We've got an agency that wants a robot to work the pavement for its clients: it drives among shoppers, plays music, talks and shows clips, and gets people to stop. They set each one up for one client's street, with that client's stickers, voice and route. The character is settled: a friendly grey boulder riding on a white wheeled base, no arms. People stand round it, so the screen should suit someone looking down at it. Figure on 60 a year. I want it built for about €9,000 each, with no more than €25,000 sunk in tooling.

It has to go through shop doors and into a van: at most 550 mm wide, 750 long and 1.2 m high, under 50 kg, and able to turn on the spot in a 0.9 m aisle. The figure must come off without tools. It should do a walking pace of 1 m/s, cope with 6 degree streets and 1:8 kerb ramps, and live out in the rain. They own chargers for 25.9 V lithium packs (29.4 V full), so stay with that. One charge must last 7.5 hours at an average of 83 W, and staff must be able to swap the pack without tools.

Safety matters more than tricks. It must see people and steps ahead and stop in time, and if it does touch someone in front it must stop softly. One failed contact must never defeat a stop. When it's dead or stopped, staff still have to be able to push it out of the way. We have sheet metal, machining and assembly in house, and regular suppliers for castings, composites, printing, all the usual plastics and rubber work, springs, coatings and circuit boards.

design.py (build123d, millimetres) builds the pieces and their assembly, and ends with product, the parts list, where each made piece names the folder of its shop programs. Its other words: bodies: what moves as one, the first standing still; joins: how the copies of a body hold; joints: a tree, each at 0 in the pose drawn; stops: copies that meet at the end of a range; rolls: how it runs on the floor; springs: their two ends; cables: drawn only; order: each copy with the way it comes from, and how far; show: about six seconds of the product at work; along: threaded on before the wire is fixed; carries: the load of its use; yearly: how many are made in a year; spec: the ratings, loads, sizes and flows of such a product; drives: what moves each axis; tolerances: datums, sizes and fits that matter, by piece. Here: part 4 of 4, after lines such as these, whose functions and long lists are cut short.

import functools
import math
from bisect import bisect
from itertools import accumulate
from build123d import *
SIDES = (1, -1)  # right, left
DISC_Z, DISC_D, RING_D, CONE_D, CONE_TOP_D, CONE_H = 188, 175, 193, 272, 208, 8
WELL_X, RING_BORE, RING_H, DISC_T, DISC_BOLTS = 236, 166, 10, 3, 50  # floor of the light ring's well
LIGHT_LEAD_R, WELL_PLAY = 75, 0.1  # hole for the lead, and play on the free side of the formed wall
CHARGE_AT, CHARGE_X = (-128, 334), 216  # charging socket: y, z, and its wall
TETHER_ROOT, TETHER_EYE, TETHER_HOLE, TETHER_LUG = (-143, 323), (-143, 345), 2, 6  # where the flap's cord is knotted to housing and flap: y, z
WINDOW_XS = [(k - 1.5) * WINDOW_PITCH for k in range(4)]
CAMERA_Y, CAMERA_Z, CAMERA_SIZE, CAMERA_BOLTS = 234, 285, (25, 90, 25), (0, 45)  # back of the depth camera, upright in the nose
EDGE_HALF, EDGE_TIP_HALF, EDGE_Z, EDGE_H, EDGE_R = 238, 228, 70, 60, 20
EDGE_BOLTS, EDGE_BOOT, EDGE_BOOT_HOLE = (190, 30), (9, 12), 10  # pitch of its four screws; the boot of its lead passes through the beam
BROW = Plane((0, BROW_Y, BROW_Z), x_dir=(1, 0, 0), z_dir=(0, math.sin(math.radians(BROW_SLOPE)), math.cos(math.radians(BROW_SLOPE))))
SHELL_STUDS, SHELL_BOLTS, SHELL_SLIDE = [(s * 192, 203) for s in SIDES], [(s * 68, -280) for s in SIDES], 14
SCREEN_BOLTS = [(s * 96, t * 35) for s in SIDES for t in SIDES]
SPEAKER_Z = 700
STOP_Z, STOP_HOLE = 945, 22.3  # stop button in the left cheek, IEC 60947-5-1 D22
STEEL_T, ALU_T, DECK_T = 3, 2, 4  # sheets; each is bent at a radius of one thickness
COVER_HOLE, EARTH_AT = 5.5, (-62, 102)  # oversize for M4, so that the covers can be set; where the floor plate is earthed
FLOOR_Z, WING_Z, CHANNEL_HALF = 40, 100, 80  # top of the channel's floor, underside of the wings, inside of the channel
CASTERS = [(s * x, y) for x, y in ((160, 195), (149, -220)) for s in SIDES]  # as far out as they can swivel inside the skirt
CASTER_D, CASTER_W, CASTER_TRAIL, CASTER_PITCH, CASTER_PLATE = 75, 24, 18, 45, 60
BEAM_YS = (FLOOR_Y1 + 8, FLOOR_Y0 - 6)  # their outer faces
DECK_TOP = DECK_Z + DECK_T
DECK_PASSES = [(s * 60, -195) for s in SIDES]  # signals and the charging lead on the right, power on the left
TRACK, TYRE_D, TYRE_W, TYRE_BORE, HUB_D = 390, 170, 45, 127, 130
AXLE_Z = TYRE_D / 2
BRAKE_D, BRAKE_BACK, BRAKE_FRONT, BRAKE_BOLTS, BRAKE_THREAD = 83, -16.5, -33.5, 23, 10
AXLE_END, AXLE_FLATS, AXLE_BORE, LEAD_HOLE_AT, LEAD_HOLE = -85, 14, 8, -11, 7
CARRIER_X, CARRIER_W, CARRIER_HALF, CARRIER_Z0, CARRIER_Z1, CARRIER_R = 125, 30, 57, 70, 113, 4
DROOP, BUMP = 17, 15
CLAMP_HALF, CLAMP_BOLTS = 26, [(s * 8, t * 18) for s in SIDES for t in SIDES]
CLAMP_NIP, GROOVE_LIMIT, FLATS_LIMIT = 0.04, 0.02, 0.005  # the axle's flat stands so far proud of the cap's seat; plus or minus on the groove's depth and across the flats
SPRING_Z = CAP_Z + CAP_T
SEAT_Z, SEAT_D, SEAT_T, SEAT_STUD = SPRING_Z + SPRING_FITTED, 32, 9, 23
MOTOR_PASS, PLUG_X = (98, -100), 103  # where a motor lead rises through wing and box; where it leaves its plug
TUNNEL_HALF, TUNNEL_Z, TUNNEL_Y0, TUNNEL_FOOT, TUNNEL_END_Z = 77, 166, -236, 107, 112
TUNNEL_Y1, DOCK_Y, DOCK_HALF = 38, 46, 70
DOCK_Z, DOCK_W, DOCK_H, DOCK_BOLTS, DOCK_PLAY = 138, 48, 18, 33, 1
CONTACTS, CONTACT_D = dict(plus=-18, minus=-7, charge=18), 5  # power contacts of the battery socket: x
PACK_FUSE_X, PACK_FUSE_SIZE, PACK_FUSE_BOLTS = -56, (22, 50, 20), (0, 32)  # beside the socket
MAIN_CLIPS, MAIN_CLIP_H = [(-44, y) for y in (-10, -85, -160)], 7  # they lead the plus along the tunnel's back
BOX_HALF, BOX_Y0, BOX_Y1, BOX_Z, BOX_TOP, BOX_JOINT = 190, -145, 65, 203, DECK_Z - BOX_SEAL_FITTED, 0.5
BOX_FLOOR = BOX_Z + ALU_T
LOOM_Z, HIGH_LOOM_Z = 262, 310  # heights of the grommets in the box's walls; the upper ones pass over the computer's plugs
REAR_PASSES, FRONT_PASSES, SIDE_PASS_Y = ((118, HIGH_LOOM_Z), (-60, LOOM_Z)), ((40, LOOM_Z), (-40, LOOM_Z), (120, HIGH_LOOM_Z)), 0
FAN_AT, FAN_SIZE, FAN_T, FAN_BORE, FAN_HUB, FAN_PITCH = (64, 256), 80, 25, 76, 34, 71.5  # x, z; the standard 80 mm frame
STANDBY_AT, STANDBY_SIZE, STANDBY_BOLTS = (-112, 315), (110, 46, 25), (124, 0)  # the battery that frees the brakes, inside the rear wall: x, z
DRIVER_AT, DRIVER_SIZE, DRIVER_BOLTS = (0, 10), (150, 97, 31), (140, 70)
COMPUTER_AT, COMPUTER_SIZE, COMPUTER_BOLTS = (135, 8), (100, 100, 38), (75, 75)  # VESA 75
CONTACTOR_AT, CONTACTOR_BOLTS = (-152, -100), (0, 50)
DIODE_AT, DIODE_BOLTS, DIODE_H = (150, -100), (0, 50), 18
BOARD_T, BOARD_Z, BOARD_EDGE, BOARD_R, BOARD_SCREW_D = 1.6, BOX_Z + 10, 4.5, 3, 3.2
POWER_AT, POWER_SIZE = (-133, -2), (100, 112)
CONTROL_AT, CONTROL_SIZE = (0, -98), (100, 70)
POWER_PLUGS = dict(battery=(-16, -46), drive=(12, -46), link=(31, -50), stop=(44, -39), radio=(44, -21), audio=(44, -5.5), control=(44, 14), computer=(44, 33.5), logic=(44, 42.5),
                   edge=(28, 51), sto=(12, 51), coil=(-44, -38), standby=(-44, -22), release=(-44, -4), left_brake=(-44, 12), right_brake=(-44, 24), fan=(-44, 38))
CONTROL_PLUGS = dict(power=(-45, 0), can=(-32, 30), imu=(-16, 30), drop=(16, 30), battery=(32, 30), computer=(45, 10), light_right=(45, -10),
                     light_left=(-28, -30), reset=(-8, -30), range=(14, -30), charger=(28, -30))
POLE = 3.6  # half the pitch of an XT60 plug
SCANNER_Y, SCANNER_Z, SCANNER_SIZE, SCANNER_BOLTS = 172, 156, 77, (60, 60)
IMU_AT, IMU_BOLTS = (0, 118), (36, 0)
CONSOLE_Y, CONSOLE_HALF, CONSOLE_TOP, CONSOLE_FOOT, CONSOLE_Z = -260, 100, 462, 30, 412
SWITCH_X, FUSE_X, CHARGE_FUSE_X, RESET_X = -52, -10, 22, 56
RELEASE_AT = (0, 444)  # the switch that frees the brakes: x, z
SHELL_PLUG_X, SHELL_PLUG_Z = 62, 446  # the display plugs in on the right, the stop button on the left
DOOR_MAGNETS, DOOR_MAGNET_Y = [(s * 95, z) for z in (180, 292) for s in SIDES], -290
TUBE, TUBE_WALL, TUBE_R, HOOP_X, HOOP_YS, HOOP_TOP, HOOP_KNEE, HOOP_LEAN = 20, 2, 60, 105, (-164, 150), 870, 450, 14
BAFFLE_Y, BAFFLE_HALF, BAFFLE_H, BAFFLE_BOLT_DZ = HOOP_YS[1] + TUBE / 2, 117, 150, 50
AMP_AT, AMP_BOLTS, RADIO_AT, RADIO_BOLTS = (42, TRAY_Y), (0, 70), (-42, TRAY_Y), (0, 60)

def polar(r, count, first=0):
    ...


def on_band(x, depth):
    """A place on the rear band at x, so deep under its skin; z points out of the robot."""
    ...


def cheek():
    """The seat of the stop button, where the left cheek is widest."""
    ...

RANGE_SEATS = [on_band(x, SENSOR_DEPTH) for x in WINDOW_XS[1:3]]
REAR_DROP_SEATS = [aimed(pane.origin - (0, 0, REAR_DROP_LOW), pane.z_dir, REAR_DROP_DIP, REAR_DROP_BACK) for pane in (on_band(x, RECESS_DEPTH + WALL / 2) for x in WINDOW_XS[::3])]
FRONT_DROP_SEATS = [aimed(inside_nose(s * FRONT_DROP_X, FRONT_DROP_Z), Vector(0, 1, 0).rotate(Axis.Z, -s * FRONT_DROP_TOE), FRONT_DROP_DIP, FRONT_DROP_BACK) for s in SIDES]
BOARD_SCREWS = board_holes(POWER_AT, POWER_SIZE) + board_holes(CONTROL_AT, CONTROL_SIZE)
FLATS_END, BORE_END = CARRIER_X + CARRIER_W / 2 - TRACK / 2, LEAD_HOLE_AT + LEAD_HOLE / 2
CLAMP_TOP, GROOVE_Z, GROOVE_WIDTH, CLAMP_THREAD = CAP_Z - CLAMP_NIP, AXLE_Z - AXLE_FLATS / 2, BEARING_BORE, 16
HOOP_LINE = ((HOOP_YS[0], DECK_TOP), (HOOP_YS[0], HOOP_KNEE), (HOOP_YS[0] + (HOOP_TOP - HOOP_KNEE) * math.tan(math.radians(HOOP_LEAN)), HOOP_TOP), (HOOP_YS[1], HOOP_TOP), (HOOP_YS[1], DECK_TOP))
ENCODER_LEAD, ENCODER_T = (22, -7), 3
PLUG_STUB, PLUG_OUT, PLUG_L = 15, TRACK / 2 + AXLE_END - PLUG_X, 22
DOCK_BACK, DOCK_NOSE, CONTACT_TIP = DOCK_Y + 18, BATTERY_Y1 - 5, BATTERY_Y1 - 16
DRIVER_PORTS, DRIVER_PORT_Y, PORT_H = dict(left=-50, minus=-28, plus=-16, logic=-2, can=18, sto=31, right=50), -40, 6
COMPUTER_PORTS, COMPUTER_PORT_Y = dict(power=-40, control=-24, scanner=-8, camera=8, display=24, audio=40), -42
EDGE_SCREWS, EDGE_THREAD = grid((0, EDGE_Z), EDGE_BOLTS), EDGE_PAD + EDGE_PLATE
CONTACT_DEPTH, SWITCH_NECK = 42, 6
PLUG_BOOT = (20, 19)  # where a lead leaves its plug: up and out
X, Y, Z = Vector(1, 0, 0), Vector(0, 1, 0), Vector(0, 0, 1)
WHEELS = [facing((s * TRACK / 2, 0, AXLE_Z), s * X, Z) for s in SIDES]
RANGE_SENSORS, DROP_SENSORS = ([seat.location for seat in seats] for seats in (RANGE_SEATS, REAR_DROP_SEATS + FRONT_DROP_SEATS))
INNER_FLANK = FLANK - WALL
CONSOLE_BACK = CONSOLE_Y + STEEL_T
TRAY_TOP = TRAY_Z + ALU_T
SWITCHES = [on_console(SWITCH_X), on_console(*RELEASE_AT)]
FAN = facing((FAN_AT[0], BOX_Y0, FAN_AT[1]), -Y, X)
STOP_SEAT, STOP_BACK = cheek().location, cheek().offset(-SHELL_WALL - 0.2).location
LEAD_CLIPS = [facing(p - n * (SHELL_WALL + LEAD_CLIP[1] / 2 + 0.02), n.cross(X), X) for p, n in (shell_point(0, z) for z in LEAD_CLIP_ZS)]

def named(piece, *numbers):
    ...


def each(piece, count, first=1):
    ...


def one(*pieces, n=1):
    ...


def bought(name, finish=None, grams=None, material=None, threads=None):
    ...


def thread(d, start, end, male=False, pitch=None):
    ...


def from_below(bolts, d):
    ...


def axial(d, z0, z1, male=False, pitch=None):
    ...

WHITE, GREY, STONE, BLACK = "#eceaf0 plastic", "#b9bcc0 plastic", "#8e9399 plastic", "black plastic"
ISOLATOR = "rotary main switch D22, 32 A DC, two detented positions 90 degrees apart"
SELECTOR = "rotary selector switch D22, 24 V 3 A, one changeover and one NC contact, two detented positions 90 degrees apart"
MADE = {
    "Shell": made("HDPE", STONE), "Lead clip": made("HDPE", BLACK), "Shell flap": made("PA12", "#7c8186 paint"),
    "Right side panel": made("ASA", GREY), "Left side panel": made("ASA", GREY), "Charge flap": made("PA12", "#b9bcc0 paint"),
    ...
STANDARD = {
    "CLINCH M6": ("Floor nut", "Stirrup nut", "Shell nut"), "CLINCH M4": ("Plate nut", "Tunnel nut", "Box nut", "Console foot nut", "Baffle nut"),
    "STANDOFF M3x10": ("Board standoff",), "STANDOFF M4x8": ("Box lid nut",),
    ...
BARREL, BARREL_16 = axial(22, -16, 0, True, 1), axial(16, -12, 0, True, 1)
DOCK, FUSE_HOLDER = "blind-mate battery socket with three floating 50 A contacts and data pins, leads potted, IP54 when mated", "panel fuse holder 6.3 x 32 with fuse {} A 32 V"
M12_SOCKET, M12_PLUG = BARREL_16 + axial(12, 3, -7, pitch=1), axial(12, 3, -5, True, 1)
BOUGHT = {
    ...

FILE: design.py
    "Safety edge": bought("foam safety bumper 476 x 60 x 88 on an aluminium plate, two NC channels 24 V 1 A, switches after 5 mm, gives 60 mm, IP65", "#3a3c40 rubber", 750,
                          threads=[thread(5, (x, 0, z), (x, EDGE_THREAD, z)) for x, z in EDGE_SCREWS]),
    "Amplifier": bought("class D audio amplifier 24 V (12 to 32) 30 W", "#2b2d33 paint", 170, threads=from_below(AMP_BOLTS, 4)),
    "Radio": bought("radio remote receiver with two stop relays, 12 V 1 W", BLACK, 95, threads=from_below(RADIO_BOLTS, 4)),
    "Speaker": bought("closed-back outdoor speaker 100 mm, 8 ohm 25 W", BLACK, 520),
    "Display": bought("panel-mount touch display 8 inch, USB, 5 V 5 W, IP65", "#101216 plastic", 560, threads=[thread(4, (x, y, 0), (x, y, 6)) for x, y in SCREEN_BOLTS]),
    "LED ring": bought("LED ring 160 mm, 24 blue LEDs, 5 V 1.5 W, self-adhesive", "white plastic", 22),
    "Main switch": bought(ISOLATOR, BLACK, 80, threads=axial(22, -STEEL_T, SWITCH_NECK, True, 1)), "Main switch handle": bought(ISOLATOR, "red plastic", 6),
    "Release switch": bought(SELECTOR, BLACK, 60, threads=axial(22, -STEEL_T, SWITCH_NECK, True, 1)), "Release switch handle": bought(SELECTOR, BLACK, 6),
    "Switch nut": bought("knurled panel nut M22 x 1", "yellow plastic", 2, threads=axial(22, 0, 5, pitch=1)),
    "Stop button": bought("latching mushroom stop button D22, 40 mm", "red plastic", 35, threads=BARREL),
    "Stop contacts": bought("contact block D22, 2 NC, 24 V 2 A", "yellow plastic", 40, threads=axial(22, 0, -15, pitch=1)),
    "Fuse holder": bought(FUSE_HOLDER.format(25), BLACK, 18, threads=BARREL_16), "Charge fuse holder": bought(FUSE_HOLDER.format(15), BLACK, 18, threads=BARREL_16),
    "Display socket": bought("panel socket M12, 8 poles", "chrome", 16, threads=M12_SOCKET), "Display plug": bought("right-angle plug M12, 8 poles", BLACK, 14, threads=M12_PLUG),
    "Stop socket": bought("panel socket M12, 4 poles", "chrome", 16, threads=M12_SOCKET), "Stop plug": bought("right-angle plug M12, 4 poles", BLACK, 14, threads=M12_PLUG),
    "Cable tie": {**bought("cable tie 4.8 x 160", BLACK, 1, "PA6"), "flexible": True},
    "Earth lug": bought("ring terminal M4 for 2.5 mm2, serrated", "zinc steel", 1, "copper"), "Hoop pin": bought("spring pin ISO 8752 4 x 20", "blackened steel", 1.3),
    "Reset button": bought("push button 16 mm, 1 NO", "stainless steel", 14, threads=BARREL_16),
    "Charging socket": bought("keyed charging socket 16 mm, 29.4 V 10 A, with two pilot contacts and potted 400 mm leads, IP67", "chrome", 16, threads=BARREL_16),
    "Console nut": bought("panel nut M16 x 1", "chrome", 3, threads=axial(16, 0, 4, pitch=1)), "Charging socket nut": bought("panel nut M16 x 1", "chrome", 3, threads=axial(16, 0, 4, pitch=1)),
    "Frame nut": bought("blind rivet nut M5, knurled, flush head", "zinc steel", 2, threads=axial(5, 5, 12)), "Lead bush": bought("cable bush 7 x 5.6 x 8", BLACK, 0.2, "PA6"),
    "Tube insert": bought("ribbed threaded insert M6 for square tube 20 x 2, cross-drilled", "zinc steel", 45, threads=axial(6, 0, 20)),
    "Well nut": bought("rubber well nut M5 with flange", "black rubber", 3, "rubber EPDM", axial(5, 4, 13)),
    "Rim seal": bought("self-adhesive foam tape 10 x 4.5", "black foam", 10, "foam"),  # it beds the shell; rain that gets in leaves by the drains and the front window of the deck, clear of the electronics box
}
PIECES = {**{name: {"folder": name.lower().replace(" ", "_"), **entry} for name, entry in MADE.items()},
          **{name: {"bought": size} for size, names in STANDARD.items() for name in names}, **BOUGHT}

WHICH = {1: "right", 2: "left"}
CORNERS = ("front right", "front left", "rear right", "rear left")
BODIES, JOINTS = {"chassis": ["Floor plate-1"]}, []
for n, s in zip(WHICH, SIDES):
    pair, side = (2 * n - 1, 2 * n), WHICH[n]
    BODIES[f"{side} carrier"] = (one("Wheel carrier", "Clamp cap", "Axle", "Lead bush", "Stator", "Encoder head", "Brake body", "Wave spring", "Motor plug", n=n) + named("Guide bush", *pair)
                                 + named("Bearing inner ring", *pair) + each("Clamp screw", 4, 4 * n - 3) + each("Brake screw", 3, 3 * n - 2))
    BODIES[f"{side} wheel"] = (one("Wheel hub", "Magnet rotor", "Tyre", "Wheel lid", "Brake disc", "Encoder ring", "Shaft seal", "Lid O-ring", n=n) + named("Bearing outer ring", *pair)
                               + named("Brake pin", *pair) + each("Lid screw", 6, 6 * n - 5))
    JOINTS += [{"name": f"{side} suspension", "type": "slide", "on": "chassis", "moves": f"{side} carrier", "at": [s * CARRIER_X, 0, AXLE_Z], "axis": [0, 0, 1], "range": [-DROOP, BUMP], "holds_by": "load"},
               {"name": f"{side} wheel", "type": "hinge", "on": f"{side} carrier", "moves": f"{side} wheel", "at": [s * TRACK / 2, 0, AXLE_Z], "axis": [1, 0, 0]}]
for n, (corner, (x, y)) in enumerate(zip(CORNERS, CASTERS), 1):
    BODIES[f"{corner} fork"], BODIES[f"{corner} caster"] = one("Caster fork", n=n), one("Caster wheel", n=n)
    JOINTS += [{"name": f"{corner} swivel", "type": "hinge", "on": "chassis", "moves": f"{corner} fork", "at": [x, y, 88], "axis": [0, 0, 1]},
               {"name": f"{corner} caster", "type": "hinge", "on": f"{corner} fork", "moves": f"{corner} caster", "at": [x, y - CASTER_TRAIL, CASTER_D / 2], "axis": [1, 0, 0]}]
# Three lids hold by magnets, and are pulled off by hand.
for name, copies, at, way in (("switch flap", one("Shell flap") + each("Shell flap magnet", 4), (0, CONSOLE_Y, CONSOLE_Z), (0, -1, 0)),
                              ("battery door", one("Battery door", "Door frame") + each("Door magnet", 4, 5), (0, DOOR_MAGNET_Y, DOOR_MAGNETS[0][1]), (0, -1, 0)),
                              ("charge flap", one("Charge flap") + each("Charge flap magnet", 2), (INNER_FLANK, *CHARGE_AT), (1, 0, 0))):
    BODIES[name] = copies
    JOINTS.append({"name": name, "type": "slide", "on": "chassis", "moves": name, "at": list(at), "axis": list(way), "range": [0, 70], "loose": True})
for name, body, switch, place in zip(("main switch", "brake release"), ("switch handle", "release handle"), ("Main switch", "Release switch"), SWITCHES):
    BODIES[body] = one(f"{switch} handle")
    JOINTS.append({"name": name, "type": "hinge", "on": "chassis", "moves": body, "at": list(place.position), "axis": [0, -1, 0], "range": [0, 90], "holds_by": one(switch, f"{switch} handle")})
BODIES["fan rotor"] = one("Fan rotor")
JOINTS.append({"name": "fan", "type": "hinge", "on": "chassis", "moves": "fan rotor", "at": list(FAN.position), "axis": [0, -1, 0]})


def joined(copies, hosts, how):
    """Each copy to its host; the hosts share the copies evenly, in order."""
    hosts = [hosts] if isinstance(hosts, str) else hosts
    return [[copy, hosts[k * len(hosts) // len(copies)], how] for k, copy in enumerate(copies)]


PANELS, RIBS = one("Right side panel", "Left side panel"), one("Right rib", "Left rib")
# The tyres are bonded as well as pressed; lead bushes, shaft seals, spring pins and tube inserts are sold oversize, and drawn as fitted
JOINS = [
    *joined(each("Floor nut", 20) + each("Plate nut", 13), "Floor plate-1", "press"), *joined(each("Console foot nut", 2), "Console-1", "press"),
    *joined(each("Battery glide", 2) + each("Main lead clip", 3), "Battery tunnel-1", "glue"), *joined(each("Lead clip", 3), "Shell-1", "weld"),
    *joined(each("Hoop pin", 4), each("Hoop", 2) * 2, "press"), *joined(each("Cable tie", 4), each("Hoop", 2), "tie"),
    *joined(each("Stirrup nut", 4), each("Guide stirrup", 2) * 2, "press"), *joined(each("Tunnel nut", 4), "Battery tunnel-1", "press"),
    *joined(each("Box nut", 16) + each("Board standoff", 8), "Electronics box-1", "press"), *joined(each("Baffle nut", 4), "Speaker baffle-1", "press"),
    *joined(each("Tube insert", 4), each("Hoop", 2) * 2, "press"), *joined(each("Frame nut", 8), each("Hoop", 2) * 4, "press"),
    *joined(each("Lead bush", 2), each("Axle", 2), "press"), *joined(each("Guide bush", 4), each("Wheel carrier", 2), "glue"),
    *joined(each("Stator", 2), each("Axle", 2), "press"), *joined(each("Encoder head", 2), each("Stator", 2), "glue"), *joined(each("Motor plug", 2), each("Axle", 2), "glue"),
    *joined(each("Brake pin", 4), each("Wheel lid", 2), "press"), *joined(each("Bearing outer ring", 4), one("Wheel lid", "Wheel hub") + one("Wheel lid", "Wheel hub", n=2), "press"),
    *joined(each("Magnet rotor", 2), each("Wheel hub", 2), "glue"), *joined(each("Tyre", 2), each("Wheel hub", 2), "press"),
    *joined(each("Encoder ring", 2), each("Wheel hub", 2), "glue"), *joined(each("Shaft seal", 2), each("Wheel lid", 2), "press"),
    *joined(one("Bumper strip", "Battery pad"), "Bumper beam-2", "glue"), *joined(each("Damping pad", 2), "Top tray-1", "glue"),
    ["Box seal-1", "Electronics box-1", "clamp"], ["Duct seal-1", "Slot hood-1", "glue"],
    *joined(one("Rim seal", "Box gasket") + each("Shell washer", 2), "Deck-1", "glue"), *joined(each("Box lid nut", 6) + each("Shell nut", 2), "Deck-1", "press"),
    *joined(each("Cover block", 8), PANELS, "glue"), *joined(each("LED ring", 2), PANELS, "glue"), *joined(each("Disc insert", 6), each("Wheel disc", 2), "press"),
    *joined(each("Cover insert", 2, 17), "Charge housing-1", "press"), *joined(each("Charge flap magnet", 4), one("Charge flap", "Charge housing"), "glue"),
    *joined(RIBS, one("Right corner", "Left corner"), "glue"), *joined(RIBS + one("Sensor carrier"), "Rear band-1", "glue"), *joined(each("Window", 4), "Sensor carrier-1", "glue"),
    ["Door frame-1", "Battery door-1", "glue"], *joined(each("Door magnet", 8), RIBS * 2 + one("Door frame") * 4, "glue"),
    ["Front cleat-1", "Front cover-1", "glue"], ["Chin cleat-1", "Chin cover-1", "glue"],
    *joined(each("Cover insert", 8), named("Cover block", 1, 2, 5, 6) + RIBS + one("Chin cleat") * 2, "press"),
    *joined(each("Cover insert", 8, 9), named("Cover block", 3, 4, 7, 8) + RIBS + one("Front cleat") * 2, "press"),
    *joined(each("Well nut", 2), "Shell-1", "press"), *joined(each("Shell flap magnet", 4), "Shell flap-1", "glue"),
]


def put(copies, way=None, travel=40):
    return {"put": copies, "from": [round(v, 4) for v in way], "travel": travel} if way else {"put": copies}


def group(name, steps, way, travel):
    return [{"group": name, "steps": steps}, put([f"@{name}"], way, travel)]


def drive_unit(n, out):
    """Hub motor, carrier and guides of one side. The bearings are pressed into hub and lid by their outer rings, and then slide onto the axle."""
    side, pair = WHICH[n], (2 * n - 1, 2 * n)
    this = lambda *pieces: one(*pieces, n=n)
    lid_bearing, hub_bearing = (one("Bearing inner ring", "Bearing outer ring", n=k) for k in pair)
    hub = [put(this("Wheel hub")), put(hub_bearing, -out, 50), put(this("Encoder ring"), -out), put(this("Magnet rotor"), -out), put(this("Tyre"), -out, 60)]
    lid = [put(this("Wheel lid")), put(this("Shaft seal"), out), put(lid_bearing, out), put(named("Brake pin", *pair), out, 30), {"put": this("Lid O-ring"), "in_place": "opened"}]
    stator = [put(this("Stator")), put(this("Encoder head"), out)]
    wheel = [put(this("Axle")), put(this("Lead bush"), Z, 15), *group(f"{side} stator", stator, out, 60), put(this("Brake body", "Brake disc"), -out, 80),
             put(each("Brake screw", 3, 3 * n - 2), out, 30), put(this("Wave spring"), out), *group(f"{side} hub", hub, out, 70), *group(f"{side} lid", lid, -out, 90),
             put(each("Lid screw", 6, 6 * n - 5), -out, 20), put(this("Motor plug"), -out, 30)]
    carrier = [put(this("Wheel carrier")), put(named("Guide bush", *pair), Z, 60), *group(f"{side} motor", wheel, Z, 130), put(this("Clamp cap"), Z), put(each("Clamp screw", 4, 4 * n - 3), Z, 30)]
    return group(f"{side} drive", [
        put(this("Guide stirrup")), put(named("Stirrup nut", n, n + 2), -Z, 10), put(this("Droop stop"), Z), put(named("Guide rod", *pair), Z, 70), put(named("Guide screw", *pair), -Z, 20),
        *group(f"{side} carrier", carrier, Z, 170)], -Z, 160)


def spring_unit(n):
    steps = [put(one("Spring seat", n=n)), put(one("Bump stop", n=n), -Z), put(one("Preload nut", n=n), Z), put(one("Spring bridge", n=n), Z, 80), put(one("Preload nut", n=n + 2), Z)]
    return [put(one("Spring", n=n), Z), *group(f"{WHICH[n]} bridge", steps, Z, 80)]


def side_panel(n, out):
    low, high = each("Cover block", 2, 4 * n - 3), each("Cover block", 2, 4 * n - 1)
    disc = [put(one("Wheel disc", n=n)), put(each("Disc insert", 3, 3 * n - 2), -out, 15)]
    steps = [put([PANELS[n - 1]]), put(low + high, -out), put(each("Cover insert", 2, 2 * n - 1), -Z, 15), put(each("Cover insert", 2, 2 * n + 7), Z, 15),
             put(one("LED ring", n=n), out), put(one("Light ring", n=n), out), *group(f"{WHICH[n]} disc", disc, out, 30), put(each("Disc screw", 3, 3 * n - 2), -out, 20)]
    return group(f"{WHICH[n]} side", steps, out, 80)


def sensor_steps(sensors, seats, first_screw):
    return [step for k, (sensor, seat) in enumerate(zip(sensors, seats))
            for step in (put([sensor], -seat.z_dir, 20), put(each("Range sensor screw", 2, first_screw + 2 * k), -seat.z_dir, 15))]


# The chassis is built on a trestle under its channel; shell, box lid and battery come off while it stands.
# The clinch nuts go in before the powder coat, and what is bonded to a cover is set in a jig
ORDER = [
    put(one("Floor plate")), put(each("Floor nut", 16), Z, 10), put(each("Floor nut", 4, 17) + each("Plate nut", 13), -Z, 10), put(each("Wing grommet", 2), Z, 15),
    put(one("Earth lug"), Z, 15), put(one("Earth screw"), Z, 15),
    *[put(one("Caster plate", "Caster fork", "Caster wheel", n=n), -Z, 80) for n in range(1, 5)], put(each("Caster screw", 16), -Z, 20),
    *drive_unit(1, X), *drive_unit(2, -X), *spring_unit(1), *spring_unit(2), put(each("Bridge screw", 4) + each("Guide screw", 4, 5), Z, 20),
    put(each("Wheel guard", 2), Z, 90), put(each("Guard screw", 4), Z, 15),
    put(each("Battery rail", 2), Z, 80), put(each("Rail screw", 4), Z, 20), put(one("Inertial sensor"), Z, 80), put(each("Sensor screw", 2), -Z, 15),
    put(one("Bumper beam"), Z, 70), put(each("Beam screw", 2), Z, 20),
    *group("scanner", [put(one("Scanner bracket")), put(one("Laser scanner"), Z), put(each("Scanner screw", 4), -Z, 15)], Z, 60), put(each("Scanner bracket screw", 4), Z, 15),
    put(each("Shelf spacer", 4), Z), put(each("Shelf screw", 4), -Z, 15), put(one("Slot shelf"), Z, 50), put(each("Shelf screw", 2, 5), Z, 15), put(one("Slot hood"), Z, 50), put(each("Shelf screw", 2, 7), Z, 15),
    put(one("Duct seal"), Z, 15),
    *group("electrics", [
        put(one("Electronics box")), put(each("Box nut", 8) + each("Board standoff", 8), -Z, 15), put(each("Box nut", 4, 9), Y, 10), put(each("Box nut", 4, 13), -Y, 10),
        put(each("Box grommet", 2), -Y, 15), put(each("Box grommet", 3, 3), Y, 15),
        put(named("Light grommet", 1, 3), X, 15), put(one("Light grommet", n=2), -X, 15), put(each("Motor gland", 2), -Z, 20), put(each("Gland nut", 2), Z, 20),
        put(each("Box spacer", 4), -Z), put(each("Box screw", 4), Z, 15), put(one("Motor driver", "Computer", "Contactor", "Charge diode"), Z, 160), put(each("Unit screw", 4), -Z, 15),
        put(each("Flange screw", 8), Z, 15), put(one("Power board", "Control board"), Z, 160), put(each("Board screw", 8), Z, 15),
        put(one("Standby battery"), Y, 30), put(each("Standby screw", 2), Y, 15), put(one("Fan frame", "Fan rotor"), -Y, 30), put(one("Fan filter"), -Y, 20), put(each("Fan screw", 4), -Y, 40),
        put(one("Air duct"), Y, 20), put(each("Duct screw", 2), Y, 15), put(one("Box seal"), Z, 20),
        *group("tunnel", [put(one("Battery tunnel")), put(each("Tunnel nut", 4) + each("Main lead clip", 3), Z, 10), put(each("Battery glide", 2), -Z, 15),
                          put(one("Battery socket") + each("Battery contact", 3), Y), put(one("Pack fuse"), Y), put(each("Socket screw", 4), -Y, 15)], -Z, 40),
        put(each("Box screw", 4, 5), -Z, 15)], Z, 130),
    put(each("Tunnel screw", 4), -Z, 15),
    put(each("Post", 4)[:2], Z, 210), put(each("Post", 4)[2:], Z, 210), put(each("Post screw", 4), -Z, 25),
    *group("deck", [
        put(one("Deck")), put(each("Box lid nut", 6) + each("Shell nut", 2), -Z, 10), put(each("Deck grommet", 2) + each("Shell washer", 2) + one("Rim seal", "Box gasket"), Z, 15),
        *group("console", [put(one("Console")), put(each("Console foot nut", 2), Z, 10), put(one("Main switch", "Main switch handle"), Y, 50), put(one("Release switch", "Release switch handle"), Y, 50),
                           put(each("Switch nut", 2) + one("Fuse holder", "Charge fuse holder", "Reset button", "Display socket", "Stop socket"), -Y, 50), put(each("Console nut", 5), Y, 50)], Z, 40),
        put(each("Console screw", 2), -Z, 15),
        *[step for n in WHICH for step in group(f"{WHICH[n]} hoop", [put(one("Hoop", n=n)), put(named("Tube insert", n, n + 2), -Z, 30), put(named("Frame nut", n, n + 2), Z, 20),
                                                                    put(named("Frame nut", n + 4, n + 6), Y, 20), put(named("Hoop pin", n, n + 2), Y, 30)], Z, 40)],
        put(each("Hoop screw", 4), -Z, 30), {"put": each("Cable tie", 4), "in_place": "tied"},
        *group("tray", [put(one("Top tray")), put(one("Amplifier", "Radio"), Z), put(each("Tray screw", 4), -Z, 15), put(one("Damping pad"), X), put(one("Damping pad", n=2), -X)], Z, 50),
        put(each("Frame screw", 4), Z),
        *group("speaker", [put(one("Speaker baffle")), put(each("Baffle nut", 4), -Y, 10), put(one("Speaker"), Y, 70), put(each("Speaker screw", 4), Y, 15)], Y, 70),
        put(each("Frame screw", 4, 5), Y)], Z, 60),
    put(each("Post screw", 4, 5), Z, 25),
    *group("charge housing", [put(one("Charge housing")), put(each("Cover insert", 2, 17), Z, 15), put(one("Charging socket"), X, 60), put(one("Charging socket nut"), -X),
                              put(each("Charge flap magnet", 2, 3), X, 10)], X, 50),
    put(each("Cover screw", 2, 17), Z, 20), *side_panel(1, X), *side_panel(2, -X),
    *group("tail", [
        put(one("Rear band")),
        *group("rear sensors", [put(one("Sensor carrier")), *[put(one("Window", n=n), on_band(x, 0).z_dir, 15) for n, x in enumerate(WINDOW_XS, 1)],
                                *sensor_steps(each("Range sensor", 2) + each("Drop sensor", 2), RANGE_SEATS + REAR_DROP_SEATS, 1)], Y, 150),
        *[step for n in WHICH for step in group(f"{WHICH[n]} rib", [put([RIBS[n - 1]]), put(one("Cover insert", n=n + 4), -Z, 15), put(one("Cover insert", n=n + 12), Z, 15), put(named("Door magnet", n, n + 2), -Y, 10)], Y, 150)],
        put(one("Right corner", "Left corner"), -Y, 130)], -Y, 170),
    *group("chin", [put(one("Chin cleat")), put(each("Cover insert", 2, 7), -Z, 15), put(one("Chin cover"), Y, 80)], Y, 150),
    *group("front", [put(one("Front cleat")), put(each("Cover insert", 2, 15), Z, 15), put(one("Depth camera"), Y), put(each("Camera screw", 2), -Y, 15),
                     *sensor_steps(each("Drop sensor", 2, 3), FRONT_DROP_SEATS, 9), put(one("Front cover"), Y, 80)], Y, 90),
    put(each("Cover screw", 8), -Z, 20), put(each("Cover screw", 8, 9), Z, 20),
    put(one("Safety edge"), Y, 100), put(each("Edge screw", 4), -Y, 15),
    {"put": one("Box lid"), "path": [[0, 0, 15], [450, 0, 0]]}, put(each("Box lid screw", 6), Z, 15),
    *group("charge flap", [put(one("Charge flap")), put(each("Charge flap magnet", 2), -X, 10)], X, 30),
    put(one("Battery"), -Y, 380),
    *group("rear bumper", [put(one("Bumper beam", n=2)), put(one("Bumper strip"), -Y, 20), put(one("Battery pad"), Y, 20)], -Y, 90), put(each("Thumb screw", 2), Z, 15),
    *group("door", [put(one("Door frame")), put(each("Door magnet", 4, 5), Y, 10), put(one("Battery door"), -Y, 40)], -Y, 60),
    {"group": "shell", "steps": [put(one("Shell")), put(each("Lead clip", 3), Y, 15), put(each("Well nut", 2), -Z, 25), put(each("Shell stud", 2), -Z, 25), put(one("Display"), BROW.z_dir),
                                 put(each("Display washer", 4), -BROW.z_dir, 15), put(each("Display screw", 4), -BROW.z_dir, 15),
                                 put(one("Stop button"), cheek().z_dir, 30), put(one("Stop contacts"), -cheek().z_dir, 20)]},
    {"put": ["@shell"], "path": [[0, -SHELL_SLIDE, 0], [0, 0, 620]]}, {"put": each("Shell screw", 2), "path": [[0, 0, 25], [0, -60, 0]]}, put(one("Display plug", "Stop plug"), -Y, 80),
    *group("shell flap", [put(one("Shell flap")), put(each("Shell flap magnet", 4), Y, 10)], -Y, 70),
]


# ------------------------------------------------------------------ cables
def cable(d, finish, *corners, body="chassis"):
    """A cable along straight runs, whose corners are rounded at 3.3 diameters."""
    corners = [Vector(p) for p in corners]
    ways = [(b - a).normalized() for a, b in zip(corners, corners[1:])]
    through = [(corners[0], ways[0])]
    for corner, a, b in zip(corners[1:], ways, ways[1:]):
        half, radius = math.radians(a.get_angle(b)) / 2, 3.3 * d
        reach = radius * math.tan(half)
        through += [(corner - a * reach, a), (corner + (b - a).normalized() * radius * (1 / math.cos(half) - 1), (a + b).normalized()), (corner + b * reach, b)]
    through.append((corners[-1], ways[-1]))
    return {"d": d, "finish": finish, "through": [[body, [round(v, 2) for v in p], [round(v, 4) for v in way]] for p, way in through]}


def port(at, place, z, dx=0, dy=0):
    return (at[0] + place[0] + dx, at[1] + place[1] + dy, z)


def power(name, dx=0):
    return port(POWER_AT, POWER_PLUGS[name], BOARD_Z + BOARD_T, dx)


def control(name, dx=0, dy=0):
    return port(CONTROL_AT, CONTROL_PLUGS[name], BOARD_Z + BOARD_T, dx, dy)


def driver(name):
    return port(DRIVER_AT, (DRIVER_PORTS[name], DRIVER_PORT_Y), BOX_FLOOR + DRIVER_SIZE[2] + PORT_H)


def computer(name):
    return port(COMPUTER_AT, (COMPUTER_PORTS[name], COMPUTER_PORT_Y), BOX_FLOOR + COMPUTER_SIZE[2] + 2)


def stud(s):
    return port(CONTACTOR_AT, (9 * s, 0), BOX_FLOOR + 47)


def rise(point, z):
    return point, (*point[:2], z)


def arch(start, end, z, *between):
    return *rise(start, z), *[(*p, z) for p in between], *rise(end, z)[::-1]


def dock(x, y):
    return (x, DOCK_BACK, DOCK_Z), (x, y, DOCK_Z)


def to_deck(side, dx, dz, inside):
    """Through a rear grommet of the box, and up through the deck."""
    (x, z), (px, py) = REAR_PASSES[side], DECK_PASSES[side]
    return (x + dx, inside, z + dz), (x + dx, py + dz, z + dz), *([(px + dx, py + dz, z + dz)] if px != x else []), (px + dx, py + dz, DECK_TOP + 30)


def to_nose(dx, dz, outside):
    """Through the upper front grommet of the box."""
    x, z = FRONT_PASSES[2]
    return (x + dx, BOX_Y1 - 30, z + dz), (x + dx, outside, z + dz)

def up_hoop(s, dy):
    """Tied along the inner side of a hoop's rear leg."""
    return [(s * (HOOP_X - TUBE / 2 - 2.1), y + dy, z) for y, z in HOOP_LINE[1:3]]


def to_console(x, y):
    """Up from the deck, into the back of a socket."""
    return (x, y, SHELL_PLUG_Z), (math.copysign(SHELL_PLUG_X, x), CONSOLE_Y + 22, SHELL_PLUG_Z)


def up_shell(s):
    """From a plug on the console through the clips in the shell's back; these leads come away with the shell."""
    boot = (s * SHELL_PLUG_X, CONSOLE_Y - PLUG_BOOT[1], SHELL_PLUG_Z + PLUG_BOOT[0])
    return *rise(boot, boot[2] + 20), *[(clip * Pos(s * 2.6, 0, along)).position for clip in LEAD_CLIPS for along in (-20, 20)]


def motor_cable(n, s):
    """It hangs in a loop between the axle's plug and the wing."""
    x, y, bend = s * MOTOR_PASS[0], MOTOR_PASS[1], 23
    lead = cable(7, "black rubber", (x, y, WING_Z - 7), *arch((x, y, BOX_FLOOR), driver(WHICH[n]), 282)[1:])
    lead["through"][:0] = [[f"{WHICH[n]} carrier", [s * PLUG_X, -PLUG_L, AXLE_Z], [0, -1, 0]], ["chassis", [x, y + bend, WING_Z - 7 - bend], [0, -1, 0]]]
    return lead


def axle_leads(n):
    """One lead to the brake, three phases to the stator, and one lead to the encoder and the Hall sensors."""
    def lead(d, place, *ends):
        y, z = place[0], LEAD_HOLE_AT + place[1]
        points = ((-1.5 - place[1], y, AXLE_END + PLUG_STUB), (-1.5 - place[1], y, z), *[(*end, z)[:3] for end in ends])
        return cable(d, "black rubber", *[(WHEELS[n - 1] * Pos(p)).position for p in points], body=f"{WHICH[n]} carrier")
    brake, *phases, encoder = polar(1.65, 5, -90)
    return [lead(1.4, brake, (16, 0), (20, 0, BRAKE_BACK)), *[lead(1.9, place, (30, place[0])) for place in phases], lead(1.9, encoder, (14, encoder[0]), ENCODER_LEAD, (*ENCODER_LEAD, 0))]


def sensor_point(sensor, *p):
    return (sensor * Pos(p)).position


def brake_lead(n, s, z, *between):
    """The two brake cores leave the motor's cable where its jacket ends, inside the gland."""
    return cable(2.5, POWER_BLACK, *arch((s * MOTOR_PASS[0] - 5.5, MOTOR_PASS[1], BOX_Z + 8), power(f"{WHICH[n]}_brake"), z, *between))


def from_charging_socket(dy, dz, x):
    """The socket's own leads are fed through the side grommet of the box, as far as x, and end inside."""
    return [(at, CHARGE_AT[0] + dy, CHARGE_AT[1] + dz) for at in (CHARGE_X - 20, x)]


def slack_to_ring(s, y):
    """A loop with an in-line plug, which lets the side panel come away."""
    return [(s * x, y, LIGHT_Z - dz) for x, dz in ((202, 0), (202, 60), (222, 60), (222, 0), (WELL_X, 0))]


def tether():
    """The cord of the charge flap lies round the socket."""
    x, (y, z), front = INNER_FLANK - TETHER_LUG / 2, TETHER_EYE, CHARGE_AT[0] + 15
    cord = cable(1, "white rubber", (CHARGE_X, *TETHER_ROOT), (x, *TETHER_ROOT), (x, front, TETHER_ROOT[1]), (x, front, z), (x, y, z))
    for point in cord["through"][4:]:
        point[0] = "charge flap"
    return cord


RED, POWER_BLACK, SIGNAL, UNIT_Z = "red rubber", "black rubber", "grey rubber", TRAY_TOP + 12
LIGHT_CORES, LIGHT_Z = ((RED, -1), (POWER_BLACK, 1)), DISC_Z + LIGHT_LEAD_R
REAR_ROW = [DROP_SENSORS[0], *RANGE_SENSORS, DROP_SENSORS[1]]
FUSE_IN, FUSE_OUT = (PACK_FUSE_X, DOCK_Y + PACK_FUSE_SIZE[2], DOCK_Z - 8), (PACK_FUSE_X, DOCK_Y + PACK_FUSE_SIZE[2] / 2, DOCK_Z + PACK_FUSE_SIZE[1] / 2)
MAIN_X, MAIN_Z = MAIN_CLIPS[0][0], TUNNEL_Z + ALU_T + MAIN_CLIP_H
DIODE_IN, DIODE_OUT, RETURN_IN, RETURN_OUT = (port(DIODE_AT, (s * 8, y), BOX_FLOOR + DIODE_H) for y in (-8, 8) for s in SIDES)
# Rails
#   24 V (21 to 29.4), 25 A: battery, battery socket, 40 A pack fuse 60 mm on, 25 A fuse holder, main switch, power board J1; 6 mm2. Its minus is earthed at one point, on the power board, and from there to the floor plate.
#   Charging, 29.4 V, 10 A: charging socket, charge diode (which leaves the socket dead), 15 A fuse, 25 A fuse, pack fuse, battery socket; the return passes the diode's terminals to a contact of its own; 2.5 mm2.
#   24 V drive, 20 A peak: power board J2, contactor, motor driver; 6 mm2.
#   24 V, 5 A fused on the board: computer (J8), amplifier (J6), driver logic (J9), fan (J15), brakes (0.6 A), the standby battery's charger (J14), and through 1 A the two stop chains.
#   24 V standby, 0.8 Ah, 2 A: standby battery (J14), to the release switch only.
#   12 V, 1 A: power board U1, to the radio (J5).   5 V, 2 A: power board U2, to the control board (J7), its sensors and the light rings.   3.3 V: control board U2.
# Drivers and inputs
#   Motors, with brakes, Hall sensors and encoders: one hybrid cable each (3 x 1.5 mm2, 15 A peak, 2 brake cores and 8 signal cores) from the axle's plug to the driver; its brake cores go to the power board (J12, J13), in plugs that fit no other socket.
#   Stop chains 1 and 2: each runs through a contact of its own in the stop button (J4), the radio (J5) and the safety edge (J10); chain 1 through the release switch (J11) as well.
#     Chain 1 feeds the contactor's coil (J3, switched by Q1), brake relay K1 and the driver's first safe-torque-off input (J16); chain 2 feeds brake relay K2 and the second input.
#     So either chain alone cuts the torque and sets the brakes, with no firmware, even if the contactor has welded.
#   Precharge: chain 1 fills the driver's link through 150 ohm (J17). The control board closes the contactor only when the link is within 1.5 V of the battery, which leaves 25 A of inrush.
#   Contactor's mirror contact (J3), both chains, link volts, the radio's data and the reset button: control board. After a stop it drops Q1 to Q3 until a reset, which it refuses unless the contactor and both chains have opened.
#   Brakes: held open from the 5 A rail through K1 and K2 in series (switched by Q2 and Q3, so that the chains share no node) and the release switch; the driver's link can't feed them, so a stop or any loss of power lets their springs set them.
#   Release switch: it stays where it is turned, opens chain 1, and changes the brakes over to the standby battery. That frees them for an hour of pushing, with the pack flat or out, a fuse blown or a stop pressed.
#   The charger's pilot contacts: control board, which keeps the contactor open and the brakes set while a charger is plugged in.
#   Range, drop and inertial sensors (two I2C buses, each sensor with an address of its own), battery data, light rings: control board.
#   Scanner, depth camera, display (USB, with their 5 V), audio and control board: computer.   Speaker: amplifier.
#   Stop button and display reach the chassis through two plugs on the console, which are undone before the shell is lifted.
# The box is wired from above before its lid goes on, and its grommets are then stopped with putty. Each lead ends in a crimped terminal or a keyed plug, and most of these are left undrawn
CABLES = [
    cable(5, RED, *dock(CONTACTS["plus"], 83), (PACK_FUSE_X, 83, FUSE_IN[2]), FUSE_IN),
    cable(5, RED, *rise(FUSE_OUT, 186), (MAIN_X, 20, MAIN_Z), (MAIN_X, -195, MAIN_Z), (-53, -195, 335), (-53, -195, CONSOLE_Z), (FUSE_X, -195, CONSOLE_Z), (FUSE_X, CONSOLE_Y + 36, CONSOLE_Z)),
    cable(5, RED, (FUSE_X - 6.5, CONSOLE_Y + 30, CONSOLE_Z), (SWITCH_X + 17, CONSOLE_Y + 30, CONSOLE_Z)),
    cable(5, RED, (SWITCH_X - 17, CONSOLE_Y + 30, CONSOLE_Z), (-92, CONSOLE_Y + 30, CONSOLE_Z), (-92, -195, CONSOLE_Z), (-67, -195, 380), *to_deck(1, -7, 0, -76)[1::-1], *rise(power("battery", POLE), LOOM_Z)[::-1]),
    cable(5, POWER_BLACK, *dock(CONTACTS["minus"], 82), (-46, 82, LOOM_Z), (-46, 44, LOOM_Z), (-140, 44, LOOM_Z), *rise(power("battery", -POLE), LOOM_Z)[::-1]),
    cable(5, RED, *arch(power("drive", -POLE), stud(1), 273)),
    cable(5, RED, *arch(stud(-1), driver("plus"), 276, (-110, -128), (-45, -112))),
    cable(5, POWER_BLACK, *arch(power("drive", POLE), driver("minus"), 270, (-60, -48))),
    cable(3, RED, (FUSE_X + 6.5, CONSOLE_Y + 30, CONSOLE_Z), (CHARGE_FUSE_X - 6.5, CONSOLE_Y + 30, CONSOLE_Z)),
    cable(3, RED, *from_charging_socket(-1.6, -0.5, DIODE_IN[0]), *rise(DIODE_IN, 280)[::-1]),
    cable(3, RED, *rise(DIODE_OUT, HIGH_LOOM_Z + 6), *to_deck(0, -5, 6, -118)[:3], (55, -189, 385), (CHARGE_FUSE_X, -189, CONSOLE_Z), (CHARGE_FUSE_X, CONSOLE_Y + 36, CONSOLE_Z)),
    cable(3, POWER_BLACK, *from_charging_socket(1.6, -0.5, 172), *rise(RETURN_IN, 290)[::-1]),
    cable(3, POWER_BLACK, *rise(RETURN_OUT, 266), (76, -52, 266), (41, 35, 255), (41, 88, 255), (CONTACTS["charge"], 88, 215), *dock(CONTACTS["charge"], 88)[::-1]),
    cable(2.2, SIGNAL, *from_charging_socket(0, 2.2, 50), *rise(control("charger"), 315)[::-1]),
    tether(),
    cable(3, "green rubber", *rise((*BOARD_SCREWS[3], BOARD_Z + BOARD_T + 1.6), 269), (-40, 52, 269), (-40, 75, 269), (EARTH_AT[0], 75, 269), (EARTH_AT[0], 75, FLOOR_Z + 2), (EARTH_AT[0], EARTH_AT[1] - 14, FLOOR_Z + 2)),
    cable(3, POWER_BLACK, *arch(power("logic"), driver("logic"), 282)),
    cable(3, "yellow rubber", *arch(power("sto"), driver("sto"), 293)),
    cable(3, POWER_BLACK, *rise(power("coil"), 240), (-175, -60, 240), (-175, -78, BOX_FLOOR + 16), port(CONTACTOR_AT, (-23, 6), BOX_FLOOR + 16)),
    cable(2, RED, *rise(power("link"), 240), (-128, -72, 240), (-161, -74, BOX_FLOOR + 43), port(CONTACTOR_AT, (-9, 3.5), BOX_FLOOR + 43)),
    brake_lead(1, 1, 322, (-60, -10)), brake_lead(2, -1, 296),
    cable(3, POWER_BLACK, *rise(power("standby"), STANDBY_AT[1]), (-150, -85, STANDBY_AT[1]), (-150, BOX_Y0 + ALU_T + STANDBY_SIZE[2], STANDBY_AT[1])),
    cable(4, POWER_BLACK, *rise(power("release"), 305), (-54, -70, 305), *to_deck(1, 6, 5, -108)[:2], (-54, -190, RELEASE_AT[1]), (RELEASE_AT[0], -190, RELEASE_AT[1]),
          (RELEASE_AT[0], CONSOLE_BACK + CONTACT_DEPTH, RELEASE_AT[1])),
    cable(2.5, POWER_BLACK, *rise(power("fan"), 330), (FAN_AT[0], -60, 330), (FAN_AT[0], -110, FAN_AT[1]), FAN.position),
    cable(4, POWER_BLACK, *arch(power("computer"), computer("power"), 275)),
    cable(5, SIGNAL, *arch(power("control"), control("power"), 248, (-42, 10))),
    cable(4, "yellow rubber", *rise(power("stop"), 255), *to_deck(1, -3, -7, -62)[:2], *to_console(-63, -202)),
    cable(4, "yellow rubber", *up_shell(-1), (-70, 0, STOP_Z), *[(STOP_BACK * Pos(0, 0, -CONTACT_DEPTH - dz)).position for dz in (25, 0)]),
    cable(4, SIGNAL, *rise(power("radio"), 276), (-64, -62, 276), *to_deck(1, -2, 7, -100), *up_hoop(-1, 2.1), (RADIO_AT[0], -35, UNIT_Z), (RADIO_AT[0], RADIO_AT[1] - 38, UNIT_Z)),
    cable(4, POWER_BLACK, *rise(power("audio"), 258), (-72, -20, 258), *to_deck(1, 2, -2, -62), *up_hoop(-1, -2.1), (AMP_AT[0] - 15, -45, UNIT_Z), (AMP_AT[0] - 15, AMP_AT[1] - 45, UNIT_Z)),
    cable(3, SIGNAL, *arch(control("can"), driver("can"), 254)),
    cable(3, SIGNAL, *arch(control("computer"), computer("control"), 258)),
    cable(3, SIGNAL, *rise(control("imu"), LOOM_Z), (8, -30, LOOM_Z), (34, 40, LOOM_Z), (34, 78, LOOM_Z), (34, 78, 95), *rise((*IMU_AT, FLOOR_Z + 14), 95)[::-1]),
    cable(4, "yellow rubber", *rise(power("edge"), 252), (-70, 41, 252), (-35, 36, 256), (-35, 89, 256), (-35, 89, EDGE_Z), (-35, 160, EDGE_Z), (0, 215, EDGE_Z), (0, BEAM_YS[0] - EDGE_BOOT[1], EDGE_Z)),
    cable(3, SIGNAL, *rise(control("drop"), 308), *to_nose(-6, -2, 100), *[sensor_point(DROP_SENSORS[2], -5, 0, z) for z in (-35, -10)]),
    cable(2.5, SIGNAL, *[sensor_point(DROP_SENSORS[k], x, 0, z) for k, x, z in ((2, 5, -10), (2, 5, -30), (3, -5, -30), (3, -5, -10))]),
    cable(3, SIGNAL, *rise(control("battery"), 269), (38, 76, 269), (8, 76, 230), *dock(8, 76)[::-1]),
    cable(4, SIGNAL, *rise(computer("scanner"), 275), (46, 35, LOOM_Z), (46, 84, LOOM_Z), (46, 84, SCANNER_Z + 5), (26, 115, SCANNER_Z + 5), (26, SCANNER_Y - SCANNER_SIZE / 2, SCANNER_Z + 5)),
    cable(4, SIGNAL, *rise(computer("camera"), HIGH_LOOM_Z + 6), *to_nose(3, 6, 100), (0, CAMERA_Y - 45, CAMERA_Z), (0, CAMERA_Y, CAMERA_Z)),
    *[cable(1.8, colour, *rise(control("light_right", dy=d), 245), (167 + d, -70, 250), (167 + d, -d, LIGHT_Z), *slack_to_ring(1, -d)) for colour, d in LIGHT_CORES],
    *[cable(1.8, colour, *rise(control("light_left", dx=d), 284), (-125 + d, -120 + d, 284), (-172 + d, d, LIGHT_Z), *slack_to_ring(-1, d)) for colour, d in LIGHT_CORES],
    cable(3, SIGNAL, *rise(control("range"), HIGH_LOOM_Z - 8), *to_deck(0, 0, -8, -120)[:2], *[sensor_point(REAR_ROW[-1], 5, y, -6) for y in (-32, -7)]),
    *[cable(2.5, SIGNAL, *[sensor_point(sensor, x, y, -6) for sensor, x, y in ((a, 5, -7), (a, 5, -24), (b, -5, -24), (b, -5, -7))]) for a, b in zip(REAR_ROW, REAR_ROW[1:])],
    cable(3, SIGNAL, *rise(control("reset"), HIGH_LOOM_Z - 3), *to_deck(0, -6, -3, -116)[:3], (54, -198, CONSOLE_Z), (RESET_X, CONSOLE_Y + 26, CONSOLE_Z)),
    cable(5, SIGNAL, *rise(computer("display"), HIGH_LOOM_Z - 2), *to_deck(0, 5, -2, -85)[:3], *to_console(65, -197)),
    cable(5, SIGNAL, *up_shell(1), (50, 20, 935), *[(BROW.location * Pos(60, 0, -26 - dz)).position for dz in (35, 0)]),
    cable(3, SIGNAL, *rise(computer("audio"), HIGH_LOOM_Z + 6), *to_deck(0, 3, 6, -95), *up_hoop(1, 0), (AMP_AT[0] + 15, -35, UNIT_Z), (AMP_AT[0] + 15, AMP_AT[1] - 45, UNIT_Z)),
    cable(4, POWER_BLACK, (AMP_AT[0], AMP_AT[1] + 45, UNIT_Z), (AMP_AT[0], 108, UNIT_Z), (0, BAFFLE_Y - 41, 790), (0, BAFFLE_Y - 41, SPEAKER_Z + 43)),
    *[lead for n, s in zip(WHICH, SIDES) for lead in (motor_cable(n, s), *axle_leads(n))],
]

FLATS_MIDDLE = (AXLE_END + FLATS_END) / 2
SWIVELS = [f"{corner} swivel" for corner in CORNERS]
SHOW = [{"light": True, "seconds": 0.4}, {"move": {"roll": 400}, "seconds": 1.4}, {"move": {"roll": 500, "right suspension": 10}, "seconds": 0.4},
        {"move": {"roll": 600, "right suspension": 0, "left suspension": 10}, "seconds": 0.4}, {"move": {"roll": 700, "left suspension": 0}, "seconds": 0.4},
        {"move": {"roll": 650, **dict.fromkeys(SWIVELS, 180)}, "seconds": 1}, {"move": {"roll": 0}, "seconds": 2}]

product = {
    "name": "Street promotional robot",
    "yearly": 60,
    "pieces": PIECES,
    "bodies": BODIES,
    "joins": JOINS,
    "joints": JOINTS,
    "stops": [{"joint": f"{WHICH[n]} suspension", "at": at, "between": one(*pair, n=n)} for n in WHICH for at, pair in ((-DROOP, ("Wheel carrier", "Droop stop")), (BUMP, ("Clamp cap", "Bump stop")))],
    "springs": [{"copy": f"Spring-{n}", "from": [f"{WHICH[n]} carrier", [s * CARRIER_X, 0, SPRING_Z]], "to": ["chassis", [s * CARRIER_X, 0, SEAT_Z]]} for n, s in zip(WHICH, SIDES)],
    # 5 N m gives 59 N at each tyre, which bears 112 N whichever way it pushes; a slope of 6 degrees at 0.5 m/s2 asks 38 N.
    # Dry paving passes about 80 N a tyre, which caps the peak; a stop would need 97 N to lift the rear casters.
    # Each brake holds 47 N, where that slope asks 23 N. With 0.1 s to react they stop 45 kg from 1.2 m/s (810 degrees a second) in 0.47 m on the level, 0.8 m down that slope and 0.86 m if it is wet;
    # the front drop sensors see the ground 0.93 m ahead of the casters.
    # It runs at 1.2 m/s in the open, and at 0.5 m/s when scanner or camera sees anything within 1.5 m; down more than 2 degrees at 1 and 0.4 m/s; it reverses, and swings its tail, at 0.3 m/s.
    # From 0.5 m/s the safety edge switches after 5 mm and the brakes bite 30 ms later; with 60 N from its foam the robot stands after 49 of the edge's 60 mm.
    "drives": [{"joint": f"{WHICH[n]} wheel", "by": one("Stator", "Magnet rotor", n=n), "rated": 5, "peak": 12, "speed": 810, "brake": True} for n in WHICH],
    "rolls": {"along": [0, 1, 0], "wheels": [[f"{WHICH[n]} wheel", f"Tyre-{n}"] for n in WHICH] + [[f"{corner} caster", f"Caster wheel-{n}"] for n, corner in enumerate(CORNERS, 1)]},
    "carries": [{"on": ["Deck-1"], "newtons": 150}],
    "tolerances": {"Wheel carrier": {"datums": [[0, CLAMP_HALF, CLAMP_TOP]], "features": [{"at": [0, 0, GROOVE_Z], "place": GROOVE_LIMIT}]},
                   "Axle": {"datums": [[-AXLE_FLATS / 2, 0, FLATS_MIDDLE]], "features": [{"at": [AXLE_FLATS / 2, 0, FLATS_MIDDLE], "place": FLATS_LIMIT}]}},
    "cables": CABLES,
    "order": ORDER,
    "show": SHOW,
    "spec": {"size": [498, 660, 1063], "grams": 42000, "volts": 25.9, "watts": 83, "run_hours": 7.5},
}
